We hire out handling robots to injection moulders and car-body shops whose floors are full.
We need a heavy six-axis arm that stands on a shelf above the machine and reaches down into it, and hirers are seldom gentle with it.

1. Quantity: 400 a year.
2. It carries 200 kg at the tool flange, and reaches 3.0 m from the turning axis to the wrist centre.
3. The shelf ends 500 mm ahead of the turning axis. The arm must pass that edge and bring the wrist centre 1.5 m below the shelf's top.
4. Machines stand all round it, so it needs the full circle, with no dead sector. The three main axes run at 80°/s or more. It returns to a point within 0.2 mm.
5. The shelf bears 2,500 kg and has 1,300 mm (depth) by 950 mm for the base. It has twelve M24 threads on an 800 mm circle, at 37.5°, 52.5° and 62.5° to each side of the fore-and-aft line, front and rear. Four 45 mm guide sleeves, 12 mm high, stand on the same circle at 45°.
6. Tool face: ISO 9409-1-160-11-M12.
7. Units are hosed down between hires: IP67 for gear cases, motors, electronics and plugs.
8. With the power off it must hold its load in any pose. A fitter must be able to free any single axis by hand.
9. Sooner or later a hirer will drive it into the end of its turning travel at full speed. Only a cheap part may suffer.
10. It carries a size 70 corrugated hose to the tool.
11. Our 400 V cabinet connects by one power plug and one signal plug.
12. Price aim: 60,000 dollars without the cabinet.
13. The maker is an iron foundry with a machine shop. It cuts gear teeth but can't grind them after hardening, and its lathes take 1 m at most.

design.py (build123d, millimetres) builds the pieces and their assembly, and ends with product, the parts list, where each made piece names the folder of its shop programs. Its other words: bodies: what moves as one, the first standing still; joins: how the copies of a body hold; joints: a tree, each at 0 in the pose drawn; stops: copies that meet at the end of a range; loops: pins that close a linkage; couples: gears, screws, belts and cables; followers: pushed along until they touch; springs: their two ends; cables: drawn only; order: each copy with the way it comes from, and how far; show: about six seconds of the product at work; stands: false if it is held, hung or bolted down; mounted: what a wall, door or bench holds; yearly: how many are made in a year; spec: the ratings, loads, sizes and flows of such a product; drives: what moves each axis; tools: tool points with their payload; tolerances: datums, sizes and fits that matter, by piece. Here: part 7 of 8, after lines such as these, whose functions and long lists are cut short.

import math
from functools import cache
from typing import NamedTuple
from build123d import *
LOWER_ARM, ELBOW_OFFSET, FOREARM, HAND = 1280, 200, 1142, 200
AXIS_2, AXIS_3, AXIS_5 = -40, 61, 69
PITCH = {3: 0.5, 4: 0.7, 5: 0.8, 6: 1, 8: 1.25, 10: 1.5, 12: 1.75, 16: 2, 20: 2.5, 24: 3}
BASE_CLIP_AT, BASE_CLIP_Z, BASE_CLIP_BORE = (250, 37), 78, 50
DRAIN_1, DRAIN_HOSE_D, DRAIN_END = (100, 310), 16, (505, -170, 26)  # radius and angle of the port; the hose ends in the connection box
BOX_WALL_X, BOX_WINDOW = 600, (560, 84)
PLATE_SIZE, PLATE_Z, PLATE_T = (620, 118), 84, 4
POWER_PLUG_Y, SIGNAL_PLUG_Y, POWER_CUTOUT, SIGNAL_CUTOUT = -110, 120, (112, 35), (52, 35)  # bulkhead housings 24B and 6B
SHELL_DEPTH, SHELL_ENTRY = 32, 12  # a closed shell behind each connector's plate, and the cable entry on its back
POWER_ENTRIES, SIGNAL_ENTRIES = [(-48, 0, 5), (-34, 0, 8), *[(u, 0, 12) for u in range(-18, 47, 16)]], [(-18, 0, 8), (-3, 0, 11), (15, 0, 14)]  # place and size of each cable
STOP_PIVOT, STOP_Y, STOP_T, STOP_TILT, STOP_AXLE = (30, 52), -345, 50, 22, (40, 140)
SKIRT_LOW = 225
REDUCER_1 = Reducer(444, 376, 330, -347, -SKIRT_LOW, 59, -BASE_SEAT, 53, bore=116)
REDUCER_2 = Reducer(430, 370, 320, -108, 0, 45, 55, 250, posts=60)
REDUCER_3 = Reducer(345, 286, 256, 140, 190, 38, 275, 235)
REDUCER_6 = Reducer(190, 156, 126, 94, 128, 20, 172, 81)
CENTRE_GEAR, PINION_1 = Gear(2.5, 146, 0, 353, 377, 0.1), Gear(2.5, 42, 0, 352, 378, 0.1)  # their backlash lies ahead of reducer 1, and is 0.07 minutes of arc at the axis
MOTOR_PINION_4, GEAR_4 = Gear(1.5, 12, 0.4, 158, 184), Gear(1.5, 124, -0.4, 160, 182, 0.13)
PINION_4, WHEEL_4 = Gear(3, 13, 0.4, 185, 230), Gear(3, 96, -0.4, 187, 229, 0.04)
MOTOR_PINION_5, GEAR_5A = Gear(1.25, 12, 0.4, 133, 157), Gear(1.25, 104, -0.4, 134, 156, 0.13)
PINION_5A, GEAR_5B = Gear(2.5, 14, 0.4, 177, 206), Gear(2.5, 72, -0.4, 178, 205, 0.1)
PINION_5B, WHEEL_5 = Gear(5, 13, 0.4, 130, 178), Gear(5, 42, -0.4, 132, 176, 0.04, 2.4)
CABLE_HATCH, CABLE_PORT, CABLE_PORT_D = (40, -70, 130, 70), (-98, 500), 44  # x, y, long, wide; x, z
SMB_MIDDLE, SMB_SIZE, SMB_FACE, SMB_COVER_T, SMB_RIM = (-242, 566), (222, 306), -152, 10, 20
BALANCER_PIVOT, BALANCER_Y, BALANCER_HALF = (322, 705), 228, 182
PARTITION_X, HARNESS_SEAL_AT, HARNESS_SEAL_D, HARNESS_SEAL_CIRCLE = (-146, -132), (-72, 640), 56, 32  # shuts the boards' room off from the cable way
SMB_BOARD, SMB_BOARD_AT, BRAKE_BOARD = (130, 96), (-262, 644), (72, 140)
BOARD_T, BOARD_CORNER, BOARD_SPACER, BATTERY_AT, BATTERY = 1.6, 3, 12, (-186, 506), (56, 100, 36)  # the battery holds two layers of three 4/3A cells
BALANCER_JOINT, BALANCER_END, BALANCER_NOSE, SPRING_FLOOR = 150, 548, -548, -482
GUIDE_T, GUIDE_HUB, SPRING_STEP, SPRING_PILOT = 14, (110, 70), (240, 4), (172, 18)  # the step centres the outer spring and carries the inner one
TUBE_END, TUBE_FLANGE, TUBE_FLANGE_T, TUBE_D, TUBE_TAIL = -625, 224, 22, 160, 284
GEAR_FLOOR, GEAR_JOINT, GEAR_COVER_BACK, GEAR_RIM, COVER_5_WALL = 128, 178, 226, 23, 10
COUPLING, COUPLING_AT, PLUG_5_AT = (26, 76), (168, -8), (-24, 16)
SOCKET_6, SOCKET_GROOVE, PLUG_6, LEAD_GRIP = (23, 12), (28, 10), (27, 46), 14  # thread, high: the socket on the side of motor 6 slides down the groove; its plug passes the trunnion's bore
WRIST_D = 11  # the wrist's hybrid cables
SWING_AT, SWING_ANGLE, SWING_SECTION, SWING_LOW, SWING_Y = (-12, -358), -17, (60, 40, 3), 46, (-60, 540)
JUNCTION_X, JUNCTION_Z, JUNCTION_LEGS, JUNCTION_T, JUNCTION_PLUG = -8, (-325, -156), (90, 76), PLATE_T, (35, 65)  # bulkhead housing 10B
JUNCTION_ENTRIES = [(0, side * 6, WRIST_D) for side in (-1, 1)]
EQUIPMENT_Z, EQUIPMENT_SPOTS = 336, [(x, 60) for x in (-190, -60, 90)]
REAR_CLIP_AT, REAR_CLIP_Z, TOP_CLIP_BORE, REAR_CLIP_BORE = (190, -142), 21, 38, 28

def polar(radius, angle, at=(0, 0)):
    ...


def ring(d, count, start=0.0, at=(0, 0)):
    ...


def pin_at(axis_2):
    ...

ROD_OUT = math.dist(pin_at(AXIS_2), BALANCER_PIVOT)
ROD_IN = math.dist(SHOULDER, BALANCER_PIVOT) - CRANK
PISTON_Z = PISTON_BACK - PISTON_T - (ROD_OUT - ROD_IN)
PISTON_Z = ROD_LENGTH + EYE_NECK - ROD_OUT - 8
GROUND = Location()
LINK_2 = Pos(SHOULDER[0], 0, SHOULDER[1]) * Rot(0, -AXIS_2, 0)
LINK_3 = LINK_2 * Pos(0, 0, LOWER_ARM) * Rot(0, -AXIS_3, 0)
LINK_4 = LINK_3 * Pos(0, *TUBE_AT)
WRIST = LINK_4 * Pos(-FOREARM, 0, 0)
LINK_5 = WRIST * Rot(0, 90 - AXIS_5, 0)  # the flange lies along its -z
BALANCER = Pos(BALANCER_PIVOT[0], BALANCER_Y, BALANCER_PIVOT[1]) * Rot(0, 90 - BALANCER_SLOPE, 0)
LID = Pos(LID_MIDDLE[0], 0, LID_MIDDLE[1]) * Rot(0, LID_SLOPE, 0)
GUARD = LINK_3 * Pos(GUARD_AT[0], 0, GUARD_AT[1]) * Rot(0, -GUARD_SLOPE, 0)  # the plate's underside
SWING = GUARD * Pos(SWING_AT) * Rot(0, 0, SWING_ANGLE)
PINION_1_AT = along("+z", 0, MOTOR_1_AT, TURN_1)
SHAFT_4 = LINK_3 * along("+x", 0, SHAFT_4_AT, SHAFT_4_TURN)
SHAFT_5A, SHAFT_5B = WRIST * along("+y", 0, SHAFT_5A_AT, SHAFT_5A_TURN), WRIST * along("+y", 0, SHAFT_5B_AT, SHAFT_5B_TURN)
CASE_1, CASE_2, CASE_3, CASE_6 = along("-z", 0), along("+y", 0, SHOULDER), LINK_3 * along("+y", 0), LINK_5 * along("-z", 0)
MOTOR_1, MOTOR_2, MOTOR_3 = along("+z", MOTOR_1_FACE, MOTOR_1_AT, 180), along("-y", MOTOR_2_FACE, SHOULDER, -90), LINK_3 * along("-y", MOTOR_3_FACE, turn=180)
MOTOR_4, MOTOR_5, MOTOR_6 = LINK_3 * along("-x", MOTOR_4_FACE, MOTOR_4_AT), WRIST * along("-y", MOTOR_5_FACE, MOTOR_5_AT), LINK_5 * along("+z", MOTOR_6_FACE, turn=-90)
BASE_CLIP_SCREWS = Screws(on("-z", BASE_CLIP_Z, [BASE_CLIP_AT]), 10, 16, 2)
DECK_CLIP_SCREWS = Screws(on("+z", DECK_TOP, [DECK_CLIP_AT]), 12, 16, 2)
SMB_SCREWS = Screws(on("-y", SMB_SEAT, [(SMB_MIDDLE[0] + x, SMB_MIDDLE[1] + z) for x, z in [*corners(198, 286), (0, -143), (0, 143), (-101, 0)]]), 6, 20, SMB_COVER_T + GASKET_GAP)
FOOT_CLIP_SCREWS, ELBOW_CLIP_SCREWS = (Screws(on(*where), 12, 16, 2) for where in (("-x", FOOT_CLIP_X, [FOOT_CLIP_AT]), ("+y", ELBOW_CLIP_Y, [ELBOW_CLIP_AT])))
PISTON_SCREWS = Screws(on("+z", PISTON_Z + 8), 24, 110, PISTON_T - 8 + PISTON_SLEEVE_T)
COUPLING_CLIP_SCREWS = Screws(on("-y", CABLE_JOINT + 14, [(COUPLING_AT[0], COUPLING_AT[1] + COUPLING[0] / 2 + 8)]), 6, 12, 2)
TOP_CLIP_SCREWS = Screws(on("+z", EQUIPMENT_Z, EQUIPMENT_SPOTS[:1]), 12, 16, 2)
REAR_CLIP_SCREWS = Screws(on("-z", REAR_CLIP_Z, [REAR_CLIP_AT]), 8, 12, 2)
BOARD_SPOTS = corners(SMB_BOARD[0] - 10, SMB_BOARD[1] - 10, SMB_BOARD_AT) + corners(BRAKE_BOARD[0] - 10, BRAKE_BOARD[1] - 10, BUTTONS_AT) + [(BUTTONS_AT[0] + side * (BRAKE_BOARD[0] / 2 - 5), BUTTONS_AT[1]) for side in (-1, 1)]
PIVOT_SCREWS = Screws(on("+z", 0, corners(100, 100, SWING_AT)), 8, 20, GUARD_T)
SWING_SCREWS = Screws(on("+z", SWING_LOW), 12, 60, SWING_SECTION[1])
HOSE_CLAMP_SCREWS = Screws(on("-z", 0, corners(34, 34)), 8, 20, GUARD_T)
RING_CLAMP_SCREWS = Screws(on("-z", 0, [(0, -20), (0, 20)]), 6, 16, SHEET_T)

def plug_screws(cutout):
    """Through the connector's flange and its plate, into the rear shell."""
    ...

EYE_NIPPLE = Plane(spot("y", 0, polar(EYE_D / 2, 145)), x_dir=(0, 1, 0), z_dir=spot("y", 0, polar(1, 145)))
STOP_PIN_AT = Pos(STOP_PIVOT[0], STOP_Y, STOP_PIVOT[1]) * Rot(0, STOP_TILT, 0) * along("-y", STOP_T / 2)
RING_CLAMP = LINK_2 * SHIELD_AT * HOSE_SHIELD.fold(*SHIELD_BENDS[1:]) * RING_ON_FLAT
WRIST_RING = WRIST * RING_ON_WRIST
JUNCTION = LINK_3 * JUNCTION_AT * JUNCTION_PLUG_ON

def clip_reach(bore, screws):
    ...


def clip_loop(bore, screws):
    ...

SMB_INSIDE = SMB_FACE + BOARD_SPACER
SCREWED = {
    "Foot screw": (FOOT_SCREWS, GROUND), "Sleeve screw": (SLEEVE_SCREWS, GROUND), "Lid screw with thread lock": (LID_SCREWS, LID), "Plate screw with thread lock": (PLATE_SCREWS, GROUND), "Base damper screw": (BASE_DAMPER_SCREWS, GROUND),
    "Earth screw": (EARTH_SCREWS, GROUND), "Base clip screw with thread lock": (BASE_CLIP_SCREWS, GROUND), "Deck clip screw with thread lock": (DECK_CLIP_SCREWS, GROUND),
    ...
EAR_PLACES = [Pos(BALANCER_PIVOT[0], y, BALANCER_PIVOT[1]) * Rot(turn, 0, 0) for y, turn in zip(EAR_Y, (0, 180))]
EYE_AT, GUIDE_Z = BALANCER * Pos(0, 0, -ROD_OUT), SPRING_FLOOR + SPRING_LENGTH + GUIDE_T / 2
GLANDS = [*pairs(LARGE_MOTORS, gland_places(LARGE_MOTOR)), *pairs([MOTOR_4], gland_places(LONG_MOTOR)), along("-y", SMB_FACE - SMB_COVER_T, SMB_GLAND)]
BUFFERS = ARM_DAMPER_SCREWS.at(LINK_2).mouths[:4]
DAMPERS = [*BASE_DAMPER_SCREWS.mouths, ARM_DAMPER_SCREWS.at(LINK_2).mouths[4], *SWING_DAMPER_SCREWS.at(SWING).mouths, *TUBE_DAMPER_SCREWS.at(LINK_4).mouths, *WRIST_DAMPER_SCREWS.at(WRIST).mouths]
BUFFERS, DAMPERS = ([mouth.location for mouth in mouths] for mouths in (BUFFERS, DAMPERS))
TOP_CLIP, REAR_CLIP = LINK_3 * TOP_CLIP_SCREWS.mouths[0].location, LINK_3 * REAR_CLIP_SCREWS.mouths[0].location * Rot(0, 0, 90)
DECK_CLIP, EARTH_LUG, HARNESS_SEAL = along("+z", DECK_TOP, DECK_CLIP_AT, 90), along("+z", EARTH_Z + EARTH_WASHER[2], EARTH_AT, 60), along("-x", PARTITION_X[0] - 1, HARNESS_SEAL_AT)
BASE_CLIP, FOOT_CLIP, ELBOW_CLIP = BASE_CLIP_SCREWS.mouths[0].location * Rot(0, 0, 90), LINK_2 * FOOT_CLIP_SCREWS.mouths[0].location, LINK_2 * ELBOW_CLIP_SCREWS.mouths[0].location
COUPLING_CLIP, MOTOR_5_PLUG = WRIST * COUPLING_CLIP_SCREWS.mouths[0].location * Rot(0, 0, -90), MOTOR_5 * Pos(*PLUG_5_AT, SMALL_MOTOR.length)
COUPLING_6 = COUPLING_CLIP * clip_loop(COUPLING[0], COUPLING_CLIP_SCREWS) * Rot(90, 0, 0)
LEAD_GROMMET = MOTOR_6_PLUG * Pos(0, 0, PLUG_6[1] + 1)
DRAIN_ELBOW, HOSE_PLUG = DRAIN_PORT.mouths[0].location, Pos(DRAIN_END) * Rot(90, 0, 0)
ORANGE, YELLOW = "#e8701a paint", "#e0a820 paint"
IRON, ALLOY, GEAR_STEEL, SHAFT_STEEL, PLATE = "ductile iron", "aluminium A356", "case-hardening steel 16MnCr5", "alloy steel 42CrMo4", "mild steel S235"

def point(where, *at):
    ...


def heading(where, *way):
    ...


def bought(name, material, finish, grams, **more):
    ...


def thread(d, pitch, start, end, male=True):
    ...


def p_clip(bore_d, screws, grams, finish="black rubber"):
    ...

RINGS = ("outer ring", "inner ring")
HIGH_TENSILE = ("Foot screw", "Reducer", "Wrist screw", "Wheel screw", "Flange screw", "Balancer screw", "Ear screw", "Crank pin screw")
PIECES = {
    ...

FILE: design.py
    "Junction connector": bought("industrial connector size 10B, housing and hood with three modules: 6 poles and earth, 500 V 16 A, for the motors, and twice 12 poles, 250 V 10 A, for brakes, thermal sensors and resolvers", "aluminium", "grey paint", 480),
    **{f"{name} connector shell": bought(f"closed rear shell for a bulkhead connector of size {size}, with flat gasket and sealing entry for {len(entries)} cables, IP67", "aluminium", finish, grams, threads=plug_screws(cutout).threads())
       for name, size, cutout, entries, finish, grams in (("Power", "24B", POWER_CUTOUT, POWER_ENTRIES, "grey paint", 260), ("Signal", "6B", SIGNAL_CUTOUT, SIGNAL_ENTRIES, "grey paint", 160), ("Junction", "10B", JUNCTION_PLUG[::-1], JUNCTION_ENTRIES, ORANGE, 170))},
    "Battery": bought("NiMH battery pack 7.2 V 4 Ah, six 4/3A cells, with lugs, fuse and plug", "nickel-metal hydride cells", "black plastic", 370),
    "Board spacer": bought("hexagon standoff M3 x 12, male-female", "brass", "brass", 3, threads=[thread(3, 0.5, (0, 0, 0), (0, 0, -5)), thread(3, 0.5, (0, 0, BOARD_SPACER), (0, 0, BOARD_SPACER - 6), False)]),
    "Brake release button": bought("tact switch for boards, 12 x 12, long plunger, 24 V 50 mA", "PA6", "black plastic", 3),
    **dict.fromkeys(("Deck cable clip", "Foot cable clip", "Elbow cable clip", "Top cable clip"), p_clip(TOP_CLIP_BORE, TOP_CLIP_SCREWS, 70)),
    "Base cable clip": p_clip(BASE_CLIP_BORE, BASE_CLIP_SCREWS, 85), "Rear cable clip": p_clip(REAR_CLIP_BORE, REAR_CLIP_SCREWS, 50, ORANGE), "Coupling clip": p_clip(COUPLING[0], COUPLING_CLIP_SCREWS, 45),
    "Spring box": bought("spring return unit for hose arms, 140 square, 90 degrees, 40 N m", PLATE, ORANGE, 6500, threads=PIVOT_SCREWS.at(Pos(SWING_AT).inverse()).threads()),
    "Spring box shaft": bought("spring return unit for hose arms, 140 square, 90 degrees, 40 N m", "steel C45", "zinc steel", 4500, threads=SWING_SCREWS.threads()),
    "Tube plug": bought("ribbed tube end plug for tube 60 x 40 x 3", "polyethylene", "#e0a820 plastic", 14),
    "Hose clamp block": bought("ball-joint holder for corrugated hose, size 70", "aluminium", "aluminium", 1100, threads=HOSE_CLAMP_SCREWS.threads()),
    "Hose clamp ball": bought("ball-joint holder for corrugated hose, size 70", "PA6", "black plastic", 420),
    "Ring clamp": bought("holder for corrugated hose, size 70", "PA6-GF30", "black plastic", 220, threads=RING_CLAMP_SCREWS.threads()),
    **{name: {"bought": f"ISO4762 M{screws.d}x{screws.length}" + " 12.9" * name.startswith(HIGH_TENSILE), "finish": "blackened steel" if screws.d > 12 or "Balancer" in name else ORANGE} for name, (screws, _) in SCREWED.items() if screws is not PISTON_SCREWS},
    "Piston screw with thread lock": bought(f"socket cap screw M{PISTON_SCREWS.d} x {PISTON_SCREWS.length}, class 12.9, ISO 4762", SHAFT_STEEL, "blackened steel", 500,
                                            threads=[thread(PISTON_SCREWS.d, PITCH[PISTON_SCREWS.d], (0, 0, 60 - PISTON_SCREWS.length), (0, 0, -PISTON_SCREWS.length))]),
}


def copies(*names):
    """Each name stands for its first copy, a screw's for all of them, and (name, 2, 3) for those copies."""
    return [f"{name}-{k}" for item in names for name, *numbers in [item if isinstance(item, tuple) else (item,)] for k in numbers or range(1, len(SCREWED[name][0].mouths) + 1 if name in SCREWED else 2)]


def motor(size, k=1):
    return [*[(f"{size} motor {part}", k) for part in ("housing", "cover", "stator", "brake", "resolver")], (f"{size} motor bearing", 2 * k - 1, 2 * k), *[("Large motor brake", 4)] * ((size, k) == ("Large", 2))]  # motor 2 has a second brake


def reducer_outside(axis):
    return [f"Reducer {axis} case", (f"Reducer {axis} main bearing", 1, 2)]


def reducer_inside(axis):
    return [f"Reducer {axis} carrier", (f"Reducer {axis} disc", 1, 2)]


SIX = range(1, 7)
SPACERS, GASKET_SPACERS, BUTTONS = ("Board spacer", *range(1, len(BOARD_SPOTS) + 1)), ("Gasket spacer", *range(1, len(SMB_SCREWS.mouths) + 1)), ("Brake release button", *SIX)
BODIES = {
    "base": copies("Base", *reducer_inside(1)),
    "stop pin": copies("Stop pin"),
    "frame": copies("Frame", *reducer_outside(1), "Reducer 1 case screw", "Sleeve seal", *motor("Large", 1), "Motor 1 screw", *reducer_outside(2), "Reducer 2 case screw", "Shoulder cover", "Shoulder cover screw", ("Oil plug", 1, 2, 3, 4),
                    ("Large motor O-ring", 1, 2), "Deck cable clip", "Deck clip screw with thread lock", "Harness seal", "Electronics gasket", GASKET_SPACERS, ("Button boot", *SIX),
                    *motor("Large", 2), "Motor 2 screw with thread sealant", ("Cable gland", 1, 2, 3, 4, 9), "Cable grommet", "Support shaft", "Support shaft screw", "Support bearing inner ring", ("Balancer ear", 1, 2), ("Ear bearing outer ring", 1, 2), "Ear screw",
                    "Electronics cover", "Electronics cover screw", "Button guard", "Button guard screw with thread lock", SPACERS, "Serial measurement board", "Brake release board", BUTTONS, "Board screw with thread lock", "Battery", "Battery screw with thread lock",
                    "Battery lid", "Battery lid screw with thread sealant"),
    "centre gear": copies("Reducer 1 centre gear"),
    "rotor 1": copies(("Large motor rotor", 1), "Axis 1 pinion", "Pinion set screw with thread lock"),
    "rotor 2": copies(("Large motor rotor", 2), "Reducer 2 input gear", "Reducer 2 input screw with thread lock"),
    "lower arm": copies("Lower arm", *reducer_inside(2), "Reducer 2 output screw", "Support bearing outer ring", "Support circlip", "Crank pin", "Crank pin screw", "Pin spacer", "Eye bearing inner ring", ("Buffer", 1, 2, 3, 4), ("Damper", 2), "Arm damper screw",
                        "Foot cable clip", "Foot clip screw with thread lock", "Elbow cable clip", "Elbow clip screw with thread lock",
                        *reducer_inside(3), "Reducer 3 output screw", "Hose shield", "Shield screw with thread lock", "Ring clamp", "Ring clamp screw with thread lock"),
    "balancer": copies("Balancer front housing", "Balancer rear housing", "Balancer screw", "Balancer cap", "Balancer cap screw", "Guide tube", "Guide tube screw with thread lock", "Rod wiper", ("Rod bush", 1, 2), ("Ear bearing inner ring", 1, 2), "Cable bracket", "Cable bracket screw with thread lock",
                       ("Outer spring", 1, 2), ("Inner spring", 1, 2)),
    "balancer rod": copies("Balancer rod", "Rod eye", "Rod stud", "Eye bearing outer ring", "Eye circlip", "Eye grease nipple", "Piston", "Piston sleeve", "Piston screw with thread lock"),
    "spring guide": copies("Spring guide", ("Rod bush", 3)),
    "upper arm": copies("Arm housing", *reducer_outside(3), "Reducer 3 case screw", *motor("Large", 3), "Motor 3 screw with thread sealant", *motor("Long"), "Motor 4 screw", ("Cable gland", 5, 6, 7, 8), "Front tube bearing cup", "Rear tube bearing cup",
                        "Front tube seal", "Rear tube seal", ("Axis 4 shaft bearing cup", 1, 2), "Arm gear cover", "Arm gear cover screw", ("Dowel", 1, 2), ("Oil plug", 5, 6, 7, 8), ("Large motor O-ring", 3), "Small motor O-ring", "Axis 4 shim", "Cable dome", "Dome screw",
                        "Junction bracket", "Junction bracket screw with thread lock", "Junction connector", "Junction connector shell", "Junction connector screw", "Top cable clip", "Top clip screw with thread lock", "Rear cable clip", "Rear clip screw with thread lock",
                        "Guard plate", "Guard rail", "Guard foot", "Guard gusset", "Swing stop", "Guard foot screw with thread lock", "Spring box", "Spring box screw with thread lock", ("Damper", 3), "Swing damper screw"),
    "swing arm": copies("Swing arm", "Crush sleeve", "Spring box shaft", "Swing arm screw", ("Tube plug", 1, 2), "Clamp plate", "Clamp nut", ("Clamp sleeve", 1, 2), "Clamp plate screw with thread lock", "Hose clamp block", "Hose clamp ball", "Hose clamp screw with thread lock"),
    "rotor 3": copies(("Large motor rotor", 3), "Reducer 3 input gear", "Reducer 3 input screw with thread lock"),
    "rotor 4": copies("Long motor rotor"),
    "shaft 4": copies("Axis 4 pinion shaft", "Axis 4 gear", ("Gear key", 1), ("Axis 4 shaft bearing cone", 1, 2)),

    "forearm": copies("Tube", "Front tube bearing cone", "Rear tube bearing cone", "Bearing nut", "Axis 4 wheel", "Wheel key", "Wheel nut", "Tube hatch", "Hatch screw with thread lock", "Wrist fork", "Wrist screw", *motor("Small", 1), "Motor 5 screw",
                      "Small motor plug", "Motor 6 coupling", "Coupling clip", "Coupling clip screw with thread lock", "Seal cap", "Trunnion seal", "Seal cap screw", ("Damper", 4, 5, 6), "Tube damper screw", "Wrist damper screw",
                      ("First shaft bearing cup", 1, 2), ("Second shaft bearing cup", 1, 2), ("Tilt bearing cup", 1, 2), ("Tilt seal", 1, 2), "Wrist gear cover", "Wrist gear cover screw", ("Dowel", 3, 4), ("Oil plug", 9, 10), ("Small motor O-ring", 2),
                      "First shaft shim", "Second shaft shim", "Cable cover", "Cable cover screw",
                      "Wrist bracket", "Wrist bracket screw with thread lock", ("Ring clamp", 2), "Wrist ring screw with thread lock"),
    "rotor 5": copies(("Small motor rotor", 1)),
    "first shaft 5": copies("Axis 5 first shaft", "Axis 5 first gear", ("Gear key", 2), ("First shaft bearing cone", 1, 2)),
    "second shaft 5": copies("Axis 5 second shaft", "Axis 5 second gear", "Second gear key", ("Second shaft bearing cone", 1, 2)),
    "tilt housing": copies("Tilt housing", "Axis 5 wheel", ("Wheel spring pin", 1, 2), "Wheel screw", "Trunnion", "Trunnion screw", ("Tilt bearing cone", 1, 2), *motor("Small", 2), "Motor 6 screw with thread sealant", *reducer_outside(6), "Reducer 6 case screw",
                           "Tilt shim", ("Small motor O-ring", 3), ("Oil plug", 11), "Small motor socket", "Motor 6 plug", "Lead grommet"),
    "rotor 6": copies(("Small motor rotor", 2), "Reducer 6 input gear"),
    "flange": copies("Tool flange", "Flange dowel", "Flange screw with thread lock", *reducer_inside(6)),
}

PRESSED = [
    ("Stop axle", "Base"), ("Sleeve seal", "Frame"), ("Cable grommet", "Frame"), ("Harness seal", "Frame"), *[(("Button boot", k), "Electronics cover") for k in SIX],
    ("Support bearing outer ring", "Lower arm"), ("Eye bearing outer ring", "Rod eye"),
    *[(("Ear bearing outer ring", k), ("Balancer ear", k)) for k in (1, 2)], *[(("Ear bearing inner ring", k), "Balancer front housing") for k in (1, 2)],
    *[(name, "Guide tube") for name in ("Rod wiper", "Rod bush", ("Rod bush", 2))], (("Rod bush", 3), "Spring guide"),
    *[(name, "Arm housing") for name in ("Front tube bearing cup", "Rear tube bearing cup", "Front tube seal", "Axis 4 shaft bearing cup", "Dowel", ("Dowel", 2))],
    (("Axis 4 shaft bearing cup", 2), "Arm gear cover"), ("Rear tube seal", "Arm gear cover"), ("Front tube bearing cone", "Tube"), ("Rear tube bearing cone", "Tube"), ("Axis 4 wheel", "Tube"),
    *[(name, "Axis 4 pinion shaft") for name in ("Axis 4 gear", "Axis 4 shaft bearing cone", ("Axis 4 shaft bearing cone", 2))],
    *[(name, "Axis 5 first shaft") for name in ("Axis 5 first gear", "First shaft bearing cone", ("First shaft bearing cone", 2))],
    *[(name, "Axis 5 second shaft") for name in ("Axis 5 second gear", "Second shaft bearing cone", ("Second shaft bearing cone", 2))],
    *[((f"{shaft} shaft bearing cup", k), case) for shaft in ("First", "Second") for k, case in ((1, "Wrist fork"), (2, "Wrist gear cover"))], *[((name, k), "Wrist fork") for name in ("Tilt bearing cup", "Tilt seal") for k in (1, 2)],
    (("Dowel", 3), "Wrist fork"), (("Dowel", 4), "Wrist fork"), ("Tilt bearing cone", "Axis 5 wheel"), (("Tilt bearing cone", 2), "Trunnion"), ("Tube plug", "Swing arm"), (("Tube plug", 2), "Swing arm"),
    ("Trunnion seal", "Seal cap"), *[(("Wheel spring pin", k), name) for k in (1, 2) for name in ("Axis 5 wheel", "Tilt housing")], ("Lead grommet", "Trunnion"), ("Flange dowel", "Reducer 6 carrier"),
]
SEALED = [
    ("Reducer 1 carrier", "Base"), ("Cable sleeve", "Base"), ("Reducer 1 case", "Frame"), ("Reducer 2 case", "Frame"), ("Shoulder cover", "Frame"), ("Reducer 2 carrier", "Lower arm"), ("Reducer 3 case", "Arm housing"),
    ("Arm gear cover", "Arm housing"), ("Wrist gear cover", "Wrist fork"), ("Axis 5 wheel", "Tilt housing"), ("Reducer 6 case", "Tilt housing"), ("Seal cap", "Wrist fork"), ("Battery lid", "Electronics cover"),
]
# MAG fillet welds
WELDED = [*[(name, "Guard plate") for name in ("Guard rail", "Guard foot", "Guard gusset", "Swing stop")], ("Guard gusset", "Guard foot")]

X, Y, Z = (1, 0, 0), (0, 1, 0), (0, 0, 1)
BACK_X, BACK_Y, BACK_Z = (-1, 0, 0), (0, -1, 0), (0, 0, -1)


def hinge(name, on_body, moves, where, axis=Z, limits=None, **more):
    return dict(name=name, type="hinge", on=on_body, moves=moves, at=point(where, 0, 0, 0), axis=heading(where, *axis), **({"range": list(limits)} if limits else {}), **more)


def slide(name, moves, limits):
    return dict(name=name, type="slide", on="balancer", moves=moves, at=point(BALANCER, 0, 0, 0), axis=heading(BALANCER, *BACK_Z), range=limits)


STROKE = [round(ROD_IN - ROD_OUT - 0.5, 1), round(math.dist(pin_at(160), BALANCER_PIVOT) - ROD_OUT + 0.5, 1)]
JOINTS = [
    hinge("axis 1", "base", "frame", Pos(0, 0, SKIRT_LOW), Z, (-180, 180)),
    hinge("axis 2", "frame", "lower arm", LINK_2, BACK_Y, (-40 - AXIS_2, 160 - AXIS_2)),
    hinge("axis 3", "lower arm", "upper arm", LINK_3 * Pos(0, REDUCER_3.face, 0), BACK_Y, (-180 - AXIS_3, 70 - AXIS_3)),
    hinge("axis 4", "upper arm", "forearm", LINK_4, X, (-300, 300)),
    hinge("axis 5", "forearm", "tilt housing", WRIST, BACK_Y, (-120 - AXIS_5, 120 - AXIS_5)),
    hinge("axis 6", "tilt housing", "flange", CASE_6 * Pos(0, 0, REDUCER_6.face), Z, (-300, 300)),
    hinge("centre gear", "frame", "centre gear", Pos(0, 0, CENTRE_GEAR.low)),
    hinge("rotor 1", "frame", "rotor 1", MOTOR_1), hinge("rotor 2", "frame", "rotor 2", MOTOR_2), hinge("rotor 3", "upper arm", "rotor 3", MOTOR_3),
    hinge("shaft 4", "upper arm", "shaft 4", SHAFT_4 * Pos(0, 0, PINION_4.low)), hinge("rotor 4", "upper arm", "rotor 4", MOTOR_4, BACK_Z),
    hinge("second shaft 5", "forearm", "second shaft 5", SHAFT_5B * Pos(0, 0, GEAR_JOINT), BACK_Z), hinge("first shaft 5", "forearm", "first shaft 5", SHAFT_5A * Pos(0, 0, GEAR_JOINT), BACK_Z),
    hinge("rotor 5", "forearm", "rotor 5", MOTOR_5), hinge("rotor 6", "tilt housing", "rotor 6", MOTOR_6),
    hinge("balancer swing", "frame", "balancer", BALANCER, Y, (-20, 20)),
    slide("balancer rod", "balancer rod", STROKE), slide("spring guide", "spring guide", [end / 2 for end in STROKE]),
    hinge("stop pin", "base", "stop pin", STOP_PIN_AT * Pos(0, 0, STOP_T / 2), Z, (0, 2 * STOP_TILT)),
    # The hose draws the swing arm forward. At rest it clears the lower arm down to -150 on axis 3: while the dress kit is fitted, the controller's working range of that axis is set to end there
    hinge("swing arm", "upper arm", "swing arm", SWING, Z, (0, 90), holds_by=copies("Spring box", "Spring box shaft")),
]


def geared(follows, drive, driven, driver, between):
    return dict(follows=follows, drive=drive, ratio=-driver.teeth / driven.teeth, between=copies(*between))


def reduced(follows, axis, r, part="input gear"):
    return dict(follows=follows, drive=f"axis {axis}", ratio=r.ratio, between=copies(f"Reducer {axis} {part}", f"Reducer {axis} carrier"), unit=True)


COUPLES = [
    reduced("centre gear", 1, REDUCER_1, "centre gear"), geared("rotor 1", "centre gear", PINION_1, CENTRE_GEAR, ("Axis 1 pinion", "Reducer 1 centre gear")),
    reduced("rotor 2", 2, REDUCER_2), reduced("rotor 3", 3, REDUCER_3), reduced("rotor 6", 6, REDUCER_6),
    geared("shaft 4", "axis 4", PINION_4, WHEEL_4, ("Axis 4 pinion shaft", "Axis 4 wheel")), geared("rotor 4", "shaft 4", MOTOR_PINION_4, GEAR_4, ("Long motor rotor", "Axis 4 gear")),
    geared("second shaft 5", "axis 5", PINION_5B, WHEEL_5, ("Axis 5 second shaft", "Axis 5 wheel")), geared("first shaft 5", "second shaft 5", PINION_5A, GEAR_5B, ("Axis 5 first shaft", "Axis 5 second gear")),
    geared("rotor 5", "first shaft 5", MOTOR_PINION_5, GEAR_5A, ("Small motor rotor", "Axis 5 first gear")),
    # No teeth: two equal packs of springs keep the guide midway
    dict(follows="spring guide", drive="balancer rod", ratio=0.5, between=copies("Spring guide", "Balancer rod")),
]
# The motor's torque times ratio and efficiency. At full reach with 200 kg, axis 2 carries 14.7 kN m, and the balancer takes 9.7 of it.
# The worst pose leaves 6.3 kN m; the reducer's friction helps to hold that, with 22 N m at a motor of 24, and its two brakes hold 21 kN m
DRIVES = [dict(joint=f"axis {axis}", by=copies((f"{size} motor stator", k), (f"{size} motor rotor", k)), rated=rated, peak=peak, speed=speed, brake=True) for axis, size, k, rated, peak, speed in (
    (1, "Large", 1, 3700, 11600, 100), (2, "Large", 2, 5150, 16100, 90), (3, "Large", 3, 4850, 15100, 90), (4, "Long", 1, 1300, 3600, 150), (5, "Small", 1, 1280, 4000, 120), (6, "Small", 2, 650, 2000, 190))]


def spring_ends(step):
    """The seats of the front and of the rear spring."""
    seat_at = lambda body, z: [body, point(BALANCER, 0, 0, z)]
    return [(seat_at("balancer", SPRING_FLOOR + step), seat_at("spring guide", GUIDE_Z - GUIDE_T / 2 - step)), (seat_at("spring guide", GUIDE_Z + GUIDE_T / 2 + step), seat_at("balancer rod", PISTON_Z - step))]


def put(where, way, travel, *names):
    return {"put": [name for item in names for name in ([item] if item[0] == "@" else copies(item))], "from": heading(where, *way), "travel": travel}


def first(*names):
    return {"put": [name for item in names for name in ([item] if item[0] == "@" else copies(item))]}


def screw_in(name, *numbers):
    screws, link = SCREWED[name]
    return put(link * screws.mouths[numbers[0] - 1 if numbers else 0].location, Z, screws.length + 2, (name, *numbers))


def group(name, *steps):
    return {"group": name, "steps": list(steps)}


def led(names, *moves):
    return {**first(*names), "path": [heading(where, *move) for where, move in moves]}


def whole_reducer(axis):
    """The input gears of axes 2 and 3 come in on their motors."""
    return [*reducer_outside(axis), *reducer_inside(axis), *{1: ["Reducer 1 centre gear"], 6: ["Reducer 6 input gear"]}.get(axis, [])]


def geared_motor(axis, where):
    return group(f"motor {axis}", first(*whole_motor("Large", axis)), put(where, BACK_Z, 60, f"Reducer {axis} input gear"), screw_in(f"Reducer {axis} input screw with thread lock"))


def whole_motor(size, k=1):
    return [*motor(size, k), (f"{size} motor rotor", k)]


def both(name, k=1, rings=("cup", "cone")):
    return [(f"{name} {part}", k) for part in rings]


def geared_shaft(name, shaft, gear, key, where, way, *more):
    return group(name, first(shaft), put(where, X, 12, key), put(where, way, 70, gear), *more)


ORDER = [
    group("turret", first("Frame"), put(GROUND, Z, 24, "Sleeve seal"), put(GROUND, BACK_Y, 20, "Cable grommet"), put(GROUND, Z, 12, "Oil plug"), put(GROUND, Z, 20, "Deck cable clip"), screw_in("Deck clip screw with thread lock"),
          put(GROUND, BACK_Z, 190, *whole_reducer(1)), screw_in("Reducer 1 case screw")),
    group("pedestal", first("Base"), put(GROUND, Z, 120, "Stop pin"), put(GROUND, Z, 100, ("Stop spacer", 1, 2)), put(GROUND, BACK_Y, 150, "Stop axle"), put(GROUND, Z, 20, "Damper"), screw_in("Base damper screw"),
          put(GROUND, Z, 200, "@turret"), screw_in("Foot screw"), put(GROUND, BACK_Z, 420, "Cable sleeve"), screw_in("Sleeve screw"),
          put(GROUND, BACK_Z, 20, "Drain elbow", "Base cable clip"), screw_in("Base clip screw with thread lock")),
    first("@pedestal"),
    group("motor 1", first(*whole_motor("Large", 1)), put(GROUND, BACK_Z, 50, "Axis 1 pinion"), put(PINION_1_AT, Y, 14, "Pinion set screw with thread lock"), put(GLANDS[0], Z, 10, ("Cable gland", 1, 2))),
    put(GROUND, Z, 10, "Large motor O-ring"), put(GROUND, Z, 90, "@motor 1"), screw_in("Motor 1 screw"),
    led(whole_reducer(2), (GROUND, (0, 160, 0)), (GROUND, (-500, 0, 0))), screw_in("Reducer 2 case screw"),
    # On the bench the rod, held by its flats, is tightened into the eye with 750 N m: the stud's 170 kN keep the faces shut under the springs' greatest pull. The springs are closed in a press
    group("eye", first("Rod eye"), put(GROUND, Y, 45, *both("Eye bearing", 1, RINGS)), put(GROUND, Y, 20, "Eye circlip"), put(EYE_AT * EYE_NIPPLE.location, Z, 10, "Eye grease nipple"),
          put(GROUND, BACK_Y, 20, "Pin spacer"), put(BALANCER, Z, 40, "Rod stud"), put(BALANCER, Z, 40, "Balancer rod")),
    group("guide", first("Spring guide"), put(BALANCER, Z, 70, ("Rod bush", 3))),
    group("guide tube", first("Guide tube"), put(BALANCER, BACK_Z, 80, "Rod bush"), put(BALANCER, Z, 70, ("Rod bush", 2)), put(BALANCER, BACK_Z, 10, "Rod wiper")),
    group("balancer", first("Balancer front housing"), put(BALANCER, BACK_Z, 370, "@guide tube"), screw_in("Guide tube screw with thread lock"), put(BALANCER, BACK_Z, 1000, "@eye"), put(BALANCER, Z, 950, "Outer spring", "Inner spring"), put(BALANCER, Z, 520, "@guide"),
          put(BALANCER, Z, 480, ("Outer spring", 2), ("Inner spring", 2)), put(BALANCER, Z, 30, "Piston"), put(BALANCER, Z, 10, "Piston sleeve"), screw_in("Piston screw with thread lock"), put(BALANCER, Z, 340, "Balancer rear housing"),
          *[led([("Balancer screw", 3 * k + 1, 3 * k + 2, 3 * k + 3)], (BALANCER, (0, 0, 47)), (BALANCER, (*polar(60, 90 * k), 0))) for k in range(4)]),
    # A press tool in the cap's place holds the rod out until the ears are screwed down. In service the crank pin is drawn at axis 2 = 0, through the hole in the frame's far cheek
    group("lower arm", first("Lower arm"), put(GROUND, Y, 50, *both("Support bearing", 1, RINGS)), put(GROUND, Y, 20, "Support circlip"), put(FOOT_CLIP, Z, 20, "Foot cable clip"), screw_in("Foot clip screw with thread lock"),
          put(GROUND, Y, 20, "Elbow cable clip"), screw_in("Elbow clip screw with thread lock"), *[put(place, Z, 20, ("Buffer", k)) for k, place in enumerate(BUFFERS, 1)], put(DAMPERS[1], Z, 20, ("Damper", 2)),
          *[screw_in("Arm damper screw", k) for k in range(1, 6)], put(BALANCER, Z, 150, "@balancer"), put(GROUND, Y, 180, "Crank pin"), screw_in("Crank pin screw")),
    led(["@lower arm"], (GROUND, (0, 5.5, 0)), (LINK_2, (-300, 0, 500))), screw_in("Reducer 2 output screw"), put(GROUND, Y, 170, "Support shaft"), screw_in("Support shaft screw"),
    *[group(f"ear {k}", first(("Balancer ear", k)), put(place, Y, 55, *both("Ear bearing", k, RINGS))) for k, place in enumerate(EAR_PLACES, 1)],
    put(GROUND, BACK_Y, 55, "@ear 1"), put(GROUND, Y, 55, "@ear 2"), screw_in("Ear screw"),
    put(BALANCER, Z, 20, "Balancer cap"), screw_in("Balancer cap screw"), put(BALANCER, BACK_X, 80, "Cable bracket"), screw_in("Cable bracket screw with thread lock"),
    geared_motor(2, MOTOR_2), geared_motor(3, MOTOR_3),
    put(GROUND, BACK_Y, 30, "Shoulder cover"), screw_in("Shoulder cover screw"), put(GROUND, BACK_Y, 10, ("Large motor O-ring", 2)), put(GROUND, BACK_Y, 120, "@motor 2"), screw_in("Motor 2 screw with thread sealant"), put(GROUND, BACK_Y, 20, ("Oil plug", 2, 3, 4)),
    # A taper roller bearing comes apart: the front cone is pressed onto the shaft on the bench, and is lowered with it into the cup
    geared_shaft("shaft 4", "Axis 4 pinion shaft", "Axis 4 gear", ("Gear key", 1), SHAFT_4, BACK_Z, put(SHAFT_4, BACK_Z, 20, "Axis 4 shaft bearing cone")),
    group("arm gear cover", first("Arm gear cover"), put(LINK_3, BACK_X, 60, "Rear tube seal"), put(LINK_3, BACK_X, 30, "Axis 4 shim"), put(LINK_3, X, 20, ("Oil plug", 7, 8))),
    group("guard", first("Guard plate"), put(GUARD, BACK_Z, 50, "Guard rail"), put(GUARD, BACK_Z, 20, "Guard foot"), put(GUARD, BACK_Z, 140, "Guard gusset"), put(GUARD, Z, 20, "Swing stop"),
          put(DAMPERS[2], Z, 20, ("Damper", 3)), screw_in("Swing damper screw")),
    group("junction", first("Junction bracket"), put(JUNCTION, Z, 60, "Junction connector"), put(JUNCTION, BACK_Z, 30, "Junction connector shell"), screw_in("Junction connector screw")),
    group("upper arm", first("Arm housing"), put(LINK_3, BACK_X, 70, *both("Front tube bearing")), put(LINK_3, BACK_X, 20, "Front tube seal"), put(LINK_3, BACK_X, 530, "Tube"), put(LINK_3, X, 200, *both("Rear tube bearing")),
          put(LINK_3, X, 160, "Bearing nut"), put(LINK_3, X, 90, "Axis 4 shaft bearing cup"), put(LINK_3, X, 100, "@shaft 4"), led(["Wheel key"], (LINK_3, (0, 0, 15)), (LINK_3, (130, 0, 0))), put(LINK_3, X, 130, "Axis 4 wheel"), put(LINK_3, X, 60, "Wheel nut"),
          put(LINK_3, X, 20, *both("Axis 4 shaft bearing", 2)), put(LINK_3, X, 15, ("Dowel", 1, 2)), put(LINK_3, X, 70, "@arm gear cover"), screw_in("Arm gear cover screw"),
          put(LINK_3, Y, 100, *whole_reducer(3)), screw_in("Reducer 3 case screw"), put(LINK_3, BACK_Y, 12, ("Oil plug", 5, 6)), put(LINK_3, BACK_Y, 10, ("Large motor O-ring", 3)),
          put(LINK_3, BACK_Y, 260, "@motor 3"), screw_in("Motor 3 screw with thread sealant"),
          put(LINK_3, Z, 20, "Top cable clip"), screw_in("Top clip screw with thread lock"), put(LINK_3, BACK_Z, 20, "Rear cable clip"), screw_in("Rear clip screw with thread lock"), put(LINK_3, BACK_Y, 20, "@junction"), screw_in("Junction bracket screw with thread lock")),
    put(GROUND, BACK_Y, 120, "@upper arm"), screw_in("Reducer 3 output screw"),
    led(["@guard"], (GROUND, (0, -4, 0)), (LINK_3, (0, 0, 240))), screw_in("Guard foot screw with thread lock"),
    led(["Spring box", "Spring box shaft"], (GUARD, (0, 0, -55)), (GUARD, (0, -160, 0))), screw_in("Spring box screw with thread lock"),
    put(LINK_3, BACK_X, 10, "Small motor O-ring"), led(whole_motor("Long"), (LINK_3, (-60, 0, 0)), (LINK_3, (0, -160, 0))), screw_in("Motor 4 screw"),
    group("swing arm", first("Swing arm"), put(SWING, Y, 70, ("Clamp sleeve", 1, 2)), put(GUARD, Z, 20, "Clamp plate"), put(GUARD, BACK_Z, 20, "Clamp nut"), screw_in("Clamp plate screw with thread lock"),
          put(SWING, BACK_Y, 80, "Crush sleeve"), put(SWING, BACK_Y, 20, "Tube plug"), put(SWING, Y, 20, ("Tube plug", 2)), put(GUARD, Z, 20, "Hose clamp block", "Hose clamp ball"), screw_in("Hose clamp screw with thread lock")),
    put(GUARD, Z, 70, "@swing arm"), screw_in("Swing arm screw"),
    group("seal cap", first("Seal cap"), put(WRIST, Y, 20, "Trunnion seal")),
    # The dowel is pressed in on the bench, with the back of the carrier on the anvil
    group("reducer 6", first(*whole_reducer(6)), put(LINK_5, BACK_Z, 20, "Flange dowel")),
    group("tilt housing", first("Tilt housing"), put(LINK_5, BACK_Z, 50, "@reducer 6"), screw_in("Reducer 6 case screw"), put(LINK_5, BACK_X, 12, ("Oil plug", 11)),
          put(LINK_5, Z, 140, ("Small motor O-ring", 3)), put(LINK_5, Z, 200, *whole_motor("Small", 2), "Small motor socket"), screw_in("Motor 6 screw with thread sealant"),
          put(LINK_5, BACK_Z, 20, "Tool flange"), screw_in("Flange screw with thread lock")),
    # The wrist's cones are pressed onto their shafts on the bench, and the cups into the fork and its cover
    geared_shaft("first shaft 5", "Axis 5 first shaft", "Axis 5 first gear", ("Gear key", 2), SHAFT_5A, BACK_Z, put(SHAFT_5A, BACK_Z, 20, "First shaft bearing cone"), put(SHAFT_5A, Z, 20, ("First shaft bearing cone", 2))),
    geared_shaft("second shaft 5", "Axis 5 second shaft", "Axis 5 second gear", "Second gear key", SHAFT_5B, Z, put(SHAFT_5B, BACK_Z, 20, "Second shaft bearing cone"), put(SHAFT_5B, Z, 20, ("Second shaft bearing cone", 2))),
    # The second gear lies between the first gear and the first shaft's outer cone, so the two shafts are meshed from the side and lowered together
    group("shafts 5", first("@second shaft 5"), put(WRIST, X, 80, "@first shaft 5")),
    group("wheel 5", first("Axis 5 wheel"), put(WRIST, BACK_Y, 60, "Tilt bearing cone")),
    group("trunnion", first("Trunnion"), put(WRIST, Y, 60, "Tilt shim"), put(WRIST, Y, 60, ("Tilt bearing cone", 2))),
    group("wrist gear cover", first("Wrist gear cover"), put(WRIST, BACK_Y, 50, "First shaft shim", "Second shaft shim"), *[put(WRIST, BACK_Y, 50, (f"{shaft} shaft bearing cup", 2)) for shaft in ("First", "Second")]),
    group("wrist", first("Wrist fork"), *[step for k in (1, 2) for step in (put(DAMPERS[3 + k], Z, 20, ("Damper", 4 + k)), screw_in("Wrist damper screw", k))],
          *[put(WRIST, way, 80, (name, k)) for k, way in ((1, Y), (2, BACK_Y)) for name in ("Tilt seal", "Tilt bearing cup")], put(WRIST, BACK_X, 280, "@tilt housing"),
          *[put(WRIST, Y, 60, f"{shaft} shaft bearing cup") for shaft in ("First", "Second")],
          put(WRIST, Y, 110, "@wheel 5"), screw_in("Wheel screw"), put(WRIST, Y, 110, ("Wheel spring pin", 1, 2)),
          # The lead of motor 6 is plugged in through the bearing's bore, and the trunnion is threaded over it
          put(WRIST, BACK_Y, 90, "Motor 6 plug"), put(WRIST, BACK_Y, 60, "@trunnion"), screw_in("Trunnion screw"), put(WRIST, BACK_Y, 45, "Lead grommet"), put(WRIST, BACK_Y, 20, "@seal cap"), screw_in("Seal cap screw"),
          put(WRIST, BACK_Y, 250, ("Small motor O-ring", 2)), put(WRIST, BACK_Y, 320, *whole_motor("Small", 1), "Small motor plug"), screw_in("Motor 5 screw"),
          put(WRIST, Y, 100, "@shafts 5"), put(WRIST, Y, 15, ("Dowel", 3, 4)), put(WRIST, Y, 50, "@wrist gear cover"), screw_in("Wrist gear cover screw"), put(WRIST, Y, 20, ("Oil plug", 9, 10))),
    put(LINK_4, BACK_X, 20, "@wrist"), *[led([("Wrist screw", *range(k, k + 6))], (LINK_4, (47, 0, 0)), (LINK_4, (0, 0, side * 120))) for k, side in ((1, 1), (7, -1))],
    # Harness, electronics and covers
    *[put(place, Z, 10, ("Cable gland", k)) for k, place in enumerate(GLANDS[2:8], 3)],
    group("coupling", first("Coupling clip"), put(COUPLING_6, Z, 60, "Motor 6 coupling")), put(WRIST, BACK_Y, 30, "@coupling"), screw_in("Coupling clip screw with thread lock"),
    put(LINK_4, Y, 20, ("Damper", 4)), screw_in("Tube damper screw"),
    put(WRIST, BACK_Y, 40, "Cable cover"), screw_in("Cable cover screw"), put(LINK_4, Y, 20, "Tube hatch"), screw_in("Hatch screw with thread lock"), put(LINK_3, X, 20, "Cable dome"), screw_in("Dome screw"),
    group("brake release", first("Brake release board"), put(GROUND, BACK_Y, 10, BUTTONS)),
    group("electronics", first("Electronics cover"), put(GROUND, BACK_Y, 10, ("Button boot", *SIX)), put(GROUND, Y, 10, SPACERS), put(GROUND, Y, 20, "Serial measurement board"), put(GROUND, Y, 45, "@brake release"), screw_in("Board screw with thread lock"),
          put(GROUND, BACK_Y, 10, ("Cable gland", 9)), put(GROUND, BACK_Y, 25, "Button guard"), screw_in("Button guard screw with thread lock")),
    led(["Harness seal"], (GROUND, (-30, 0, 0)), (GROUND, (0, -130, 0))), put(GROUND, BACK_Y, 10, "Electronics gasket"), put(GROUND, BACK_Y, 10, GASKET_SPACERS), put(GROUND, BACK_Y, 40, "@electronics"), screw_in("Electronics cover screw"),
    group("battery", first("Battery lid"), put(GROUND, Y, 20, "Battery"), screw_in("Battery screw with thread lock")), put(GROUND, BACK_Y, 40, "@battery"), screw_in("Battery lid screw with thread sealant"),
    group("connectors", first("Connector plate"), put(GROUND, X, 30, "Power connector", "Signal connector"), put(GROUND, BACK_X, 30, "Power connector shell", "Signal connector shell"), screw_in("Power connector screw"), screw_in("Signal connector screw")),
    put(GROUND, X, 140, "@connectors"), screw_in("Plate screw with thread lock"), put(GROUND, Z, 190, "Drain hose plug"), put(GROUND, Z, 60, "Earth washer"), put(GROUND, Z, 60, "Earth lug"), screw_in("Earth screw"),
    put(LID, Z, 20, "Box lid"), screw_in("Lid screw with thread lock"),
    group("shield", first("Hose shield"), put(RING_CLAMP, Z, 20, "Ring clamp"), screw_in("Ring clamp screw with thread lock")), put(GROUND, Y, 20, "@shield"), screw_in("Shield screw with thread lock"),
    group("wrist holder", first("Wrist bracket"), put(WRIST_RING, Z, 20, ("Ring clamp", 2)), screw_in("Wrist ring screw with thread lock")), put(WRIST, Y, 20, "@wrist holder"), screw_in("Wrist bracket screw with thread lock"),
]


def run(body, where, *spots):
    return [(body, (where * Pos(at)).position) for at in spots]


def tangents(way):
    legs = [(b - a).normalized() for (_, a), (_, b) in zip(way, way[1:])]
    return [(a + b).normalized() for a, b in zip(legs[:1] + legs, legs + legs[-1:])]


def beside(way, radius, angle):
    """The way of one cable in a bundle, so far from the bundle's middle."""
    shifted, aside = [], Vector(Y)
    for (body, at), along_it in zip(way, tangents(way)):
        aside = (aside - along_it * aside.dot(along_it)).normalized()
        u, v = polar(radius, angle)
        shifted.append((body, at + aside * u + along_it.cross(aside) * v))
    return shifted


def into(body, gland):
    return run(body, gland, (0, 0, 30), (0, 0, -6))


def through_clip(body, clip, bore_d, screws, half=24):
    return run(body, clip * clip_loop(bore_d, screws), (0, half, 0), (0, -half, 0))


def cable(d, *ways, finish="black rubber"):
    way = [stop for part in ways for stop in part]
    return {"d": d, "finish": finish, "through": [[body, [round(v, 1) for v in at], [round(v, 3) for v in along_it]] for (body, at), along_it in zip(way, tangents(way))]}


def from_shell(y):
    return run("base", GROUND, (BOX_WALL_X - SHELL_DEPTH, y, PLATE_Z), (BOX_WALL_X - SHELL_DEPTH - SHELL_ENTRY - 12, y, PLATE_Z))


def up_the_sleeve(plug_y, entry, at):
    """From a connector through the base's tunnel and its clip, and up the hollow axis 1, where the cables twist."""
    x, y = at
    return [*from_shell(plug_y + entry[0]), *run("base", GROUND, (496, 0.76 * plug_y + y, 62 + x / 3), (440, 0.4 * plug_y + y, 38 + x / 2), (340, 0.8 * y, 40 + x / 2)),
            *through_clip("base", Pos(0, 0.58 * y, 0.58 * x) * BASE_CLIP, BASE_CLIP_BORE, BASE_CLIP_SCREWS, -22),
            *run("base", GROUND, (110 + x / 2, 0.8 * y, 42 + x / 2), (x + 16, y, 84 + x / 4), (x, y, 160)), *run("frame", GROUND, (x, y, 390))]


def through_partition(k):
    y, z = ring(HARNESS_SEAL_CIRCLE, 6, 240, HARNESS_SEAL_AT)[k]
    return on_frame((PARTITION_X[0] - 14, y, z), (PARTITION_X[1] + 8, y, z))


def resolver_plug(axis):
    x = SMB_BOARD_AT[0] + 19 * axis - 66
    return on_frame((x, SMB_INSIDE + BOARD_T + 6, SMB_BOARD_AT[1] + 33), (x + 4, SMB_INSIDE + 32, SMB_BOARD_AT[1] + 33))


def from_resolver_plug(axis):
    y, z = ring(HARNESS_SEAL_CIRCLE, 6, 240, HARNESS_SEAL_AT)[axis]
    return [*resolver_plug(axis), *on_frame((SMB_BOARD_AT[0] + 17 * axis - 26, y, (z + SMB_BOARD_AT[1] + 33) / 2)), *through_partition(axis), *on_frame((z / 2 - 400, y, z / 2 + 284))]


def on_frame(*spots):
    return run("frame", GROUND, *spots)


def on_arm(*spots):
    return run("upper arm", LINK_3, *spots)


def through_wall(x, z):
    return run("frame", Pos(CABLE_PORT[0] + x, 0, CABLE_PORT[1] + z), (0, -108, 0), (0, -145, 0))


POWER_D, RESOLVER_D = 12, 8
TOP_CLIP_AT = (EQUIPMENT_SPOTS[0][0] + clip_reach(TOP_CLIP_BORE, TOP_CLIP_SCREWS), EQUIPMENT_Z + TOP_CLIP_BORE / 2 + TOP_CLIP_SCREWS.grip)
TRUNK = [
    *on_frame((-150, 96, 470), (-240, 128, 436)), *through_clip("frame", DECK_CLIP, TOP_CLIP_BORE, DECK_CLIP_SCREWS, -24),
    *on_frame((-440, 140, 430), (-545, 145, 462)),
    *run("lower arm", LINK_2, (-45, 152, 20)), *through_clip("lower arm", FOOT_CLIP, TOP_CLIP_BORE, FOOT_CLIP_SCREWS), *run("lower arm", LINK_2, (-46, 170, 240), (-40, 205, 480), (-10, 275, 760), (0, 356, 1010)),
    *through_clip("lower arm", ELBOW_CLIP, TOP_CLIP_BORE, ELBOW_CLIP_SCREWS), *run("lower arm", LINK_2, (0, 378, 1210)),
    *on_arm((-34, 425, 20), (-80, 446, 190), (-124, 340, 320), (-152, 200, 355), *[(TOP_CLIP_AT[0], y, TOP_CLIP_AT[1]) for y in (90, 30)], (-170, -70, 356), (-186, -152, 316), (-220, -170, 220)),
]
MOTOR_2_LOOP = on_frame((-125, -215, 505), (-200, -300, 478), (-311, -365, 410), (-430, -392, 379), (-540, -402, 404))
REAR_LOOP = [
    *run("upper arm", JUNCTION, (0, 0, -PLATE_T - SHELL_DEPTH), (0, 0, -100)), *on_arm((140, 4, -216), (156, -90, -136), (132, -158, -30)),
    *through_clip("upper arm", REAR_CLIP, REAR_CLIP_BORE, REAR_CLIP_SCREWS, 18),
    *on_arm((296, -168, 14), (330, -146, 72), (314, -104, 118), (332, -50, 160), (310, -8, 194), (250, 0, ELBOW_OFFSET)), *run("forearm", LINK_4, (-480, 0, 0), (TUBE_END - 10, 0, 0)),
]
# The lead of motor 6 lies under the cable cover like a clock spring, 0.7 m long from grommet to coupling, and bent no tighter than three diameters.
# It takes axis 5 by bending, not by twisting: it winds up to 1.75 turns at -120 degrees, and opens to 1.1 at +120
LEAD_COIL = [
    *run("tilt housing", WRIST, (1, -151, -13), (10, -162, -31)),
    *run("forearm", WRIST, (31, -161, -52), (62, -158, -55), (93, -156, -28), (80, -160, 39), (13, -159, 56), (-39, -159, 50), (-71, -158, 9), (-57, -158, -38), (-10, -159, -57), (49, -154, -69), (90, -153, -53), (112, -143, -16)),
]

# Supply, all from the controller's cabinet by the two base connectors; the fuses are there, and its stop circuit opens the motor contactors and the brake supply:
#   400 V 3~ from six drive units, 55 A peak for axes 1 to 3, 28 A for 4 and 16 A for 5 and 6, about a third of it continuously: power connector, then a 12 mm cable to each of motors 1 to 4, and one to the junction for 5 and 6
#   protective earth: from the power connector to its own screw and serrated washer on a bare face in the base, and by a core of each power cable to its motor, and so to each link
#   24 V 5.2 A for the brakes: power connector, gland of the electronics cover, brake release board J1; its J2 feeds the brake cores of the 8 mm signal cables, which part from them at the harness seal;
#     each button switches 1.2 mA, and a transistor of 100 V the 0.67 A of its brake, or the 1.34 A of the two in motor 2
#   24 V 0.25 A and RS-485: signal connector to the measurement board's J1; 7.2 V from the battery to its J2
#   resolvers: the board's J3 to J8, by the 8 mm signal cables (5 and 6 share one); the thermal sensors return to the cabinet by a pair in each power cable
#   beyond the junction one 11 mm hybrid cable runs to the plug of motor 5, and one to the coupling on the plugged lead of motor 6; both lie under the cable cover
#   the user's fieldbus and tool cable leave the frame by its hatch, and hang coiled on the balancer
#   the last one is no cable, but the drain hose of axis 1
CABLES = [
    cable(POWER_D, up_the_sleeve(POWER_PLUG_Y, POWER_ENTRIES[2], (-8, -26)), on_frame((-22, -36, 460), (-70, -66, 504)), through_wall(8, 8), on_frame((-112, -200, 520), (-172, -244, 575), (-172, -251, 642)), into("frame", GLANDS[0])),
    cable(POWER_D, up_the_sleeve(POWER_PLUG_Y, POWER_ENTRIES[3], (-26, -14)), on_frame((-44, -26, 452), (-88, -62, 486)), through_wall(-6, -9), beside(MOTOR_2_LOOP, 6, 0), into("frame", GLANDS[2])),
    cable(POWER_D, up_the_sleeve(POWER_PLUG_Y, POWER_ENTRIES[5], (-24, 10)), on_frame((-52, 34, 462)), beside(TRUNK, 7, 0), on_arm((-254, -160, 116), (-250, -146, 40), (-186, -130, 6)), into("upper arm", GLANDS[4])),
    cable(POWER_D, up_the_sleeve(POWER_PLUG_Y, POWER_ENTRIES[6], (-8, 26)), on_frame((-42, 50, 468)), beside(TRUNK, 7, 120), on_arm((-276, -176, 130), (-306, -216, 56), (-256, -252, 50), (-212, -246, 120)), into("upper arm", GLANDS[6])),
    cable(POWER_D, up_the_sleeve(POWER_PLUG_Y, POWER_ENTRIES[4], (-6, 0)), on_frame((-40, 26, 478)), beside(TRUNK, 7, 240), on_arm((-266, -140, 90), (-290, -80, -40), (-272, 20, -170), (-180, 48, -232)), run("upper arm", JUNCTION, (10, 0, 90), (10, 0, 56))),
    cable(RESOLVER_D, from_resolver_plug(1), on_frame((-98, -70, 540)), through_wall(-6, 12), on_frame((-126, -188, 530), (-164, -212, 590), (-160, -219, 650)), into("frame", GLANDS[1])),
    cable(RESOLVER_D, from_resolver_plug(2), on_frame((-108, -62, 530)), through_wall(-14, 2), beside(MOTOR_2_LOOP, 6, 180), into("frame", GLANDS[3])),
    cable(RESOLVER_D, from_resolver_plug(3), on_frame((-70, -56, 530), (-50, 0, 510), (-84, 64, 490)), beside(TRUNK, 12.5, 60), on_arm((-262, -176, 104), (-246, -132, 0), (-180, -127, -16)), into("upper arm", GLANDS[5])),
    cable(RESOLVER_D, from_resolver_plug(4), on_frame((-60, -62, 540), (-38, 0, 520), (-78, 68, 498)), beside(TRUNK, 12.5, 180), on_arm((-262, -176, 130), (-284, -208, 74), (-246, -238, 76), (-206, -232, 136)), into("upper arm", GLANDS[7])),
    cable(RESOLVER_D, from_resolver_plug(5), on_frame((-50, -66, 550), (-26, 0, 530), (-72, 72, 506)), beside(TRUNK, 12.5, 300), on_arm((-252, -132, 90), (-277, -76, -40), (-262, 18, -160), (-180, 48, -212)), run("upper arm", JUNCTION, (-10, 0, 90), (-10, 0, 56))),
    cable(RESOLVER_D, up_the_sleeve(SIGNAL_PLUG_Y, SIGNAL_ENTRIES[0], (12, -10)), on_frame((6, -24, 470), (-40, -90, 560), (-84, -88, 612)), through_partition(0)[::-1], on_frame((-280, -76, 624), (-320, -108, 626), (-320, SMB_INSIDE + BOARD_T + 6, 626))),
    cable(RESOLVER_D, up_the_sleeve(POWER_PLUG_Y, POWER_ENTRIES[1], (10, -30)), on_frame((-4, -40, 450), (-58, -72, 488)), through_wall(10, -7), on_frame((-106, -196, 500), (-150, -236, 540), (-174, -228, 596)), run("frame", GLANDS[8], (0, 0, 28), (0, 0, -14)),
          on_frame((-200, -112, 596), (-260, -84, 574), (-314, -94, 558), (-324, -130, 556), (-298, -144, 556))),
    cable(6, on_frame((-298, -144, 482), (-320, -136, 484), (-320, -106, 506), (-270, -92, 580), (-200, -72, 636), (PARTITION_X[0] - 4, *HARNESS_SEAL_AT))),
    cable(5, resolver_plug(6), on_frame((-192, -90, 654)), through_partition(5)[:1]),
    cable(5, from_shell(POWER_PLUG_Y + POWER_ENTRIES[0][0]), run("base", GROUND, (528, -168, 102), (532, -192, 134)), run("base", EARTH_LUG, (48, 0, 4), (24, 0, 2.8)), finish="#9cb830 rubber"),
    cable(4, on_frame((BATTERY_AT[0], SMB_FACE + 12, BATTERY_AT[1] + BATTERY[1] / 2), (BATTERY_AT[0], SMB_FACE + 22, 580), (-230, -112, 640), (-300, -102, 655), (-320, -120, 655), (-320, SMB_INSIDE + BOARD_T + 6, 655))),
    cable(WRIST_D, beside(REAR_LOOP, 6, 0), run("forearm", WRIST, (446, -18, 8), (412, -52, 12), (398, -98, 14)), run("forearm", MOTOR_5_PLUG, (74, 0, 21), (60, 0, 22))),
    cable(WRIST_D, beside(REAR_LOOP, 6, 180), run("forearm", WRIST, (446, -34, -8), (410, -72, -8), (388, -116, -8), (320, -144, -8)), run("forearm", COUPLING_6, (0, 0, -COUPLING[1] / 2 - 20), (0, 0, 2 - COUPLING[1] / 2))),
    cable(WRIST_D, run("tilt housing", LEAD_GROMMET, (0, 0, -3), (0, 0, LEAD_GRIP)), LEAD_COIL, run("forearm", COUPLING_6, (0, 0, COUPLING[1] / 2 + 10), (0, 0, COUPLING[1] / 2 - 2))),
    cable(11, up_the_sleeve(SIGNAL_PLUG_Y, SIGNAL_ENTRIES[1], (28, -6)), on_frame((28, -16, 460), (30, -72, 560), (30, -80, 720), (80, -100, 786), (170, -130, 776), (280, -130, 660), (370, -70, 440), (420, 100, 270), (425, 310, 290), (425, 444, 490),
                                                             (415, 452, 730), (392, 340, 885), (375, 190, 910), (385, 10, 830), (370, -170, 640), (350, -240, 430), (340, -150, 250), (350, -22, 216)), finish="green rubber"),
    cable(14, up_the_sleeve(SIGNAL_PLUG_Y, SIGNAL_ENTRIES[2], (20, 20)), on_frame((30, 0, 470), (56, -52, 570), (58, -56, 720), (110, -64, 806), (226, -74, 826), (360, -70, 690), (440, -40, 480), (490, 100, 300), (490, 310, 265), (500, 476, 360), (510, 538, 585),
                                                             (510, 462, 800), (505, 330, 925), (490, 150, 940), (490, -10, 820), (495, -60, 600), (480, 30, 370), (470, 170, 240))),
    cable(DRAIN_HOSE_D, run("base", DRAIN_ELBOW, (38, 0, 20), (56, 0, 21)), run("base", GROUND, (168, -46, 74), (250, -54, 40), (340, -62, 24), (440, -66, 24), (488, -96, 26)), run("base", HOSE_PLUG, (0, 0, -16), (0, 0, 2))),
]
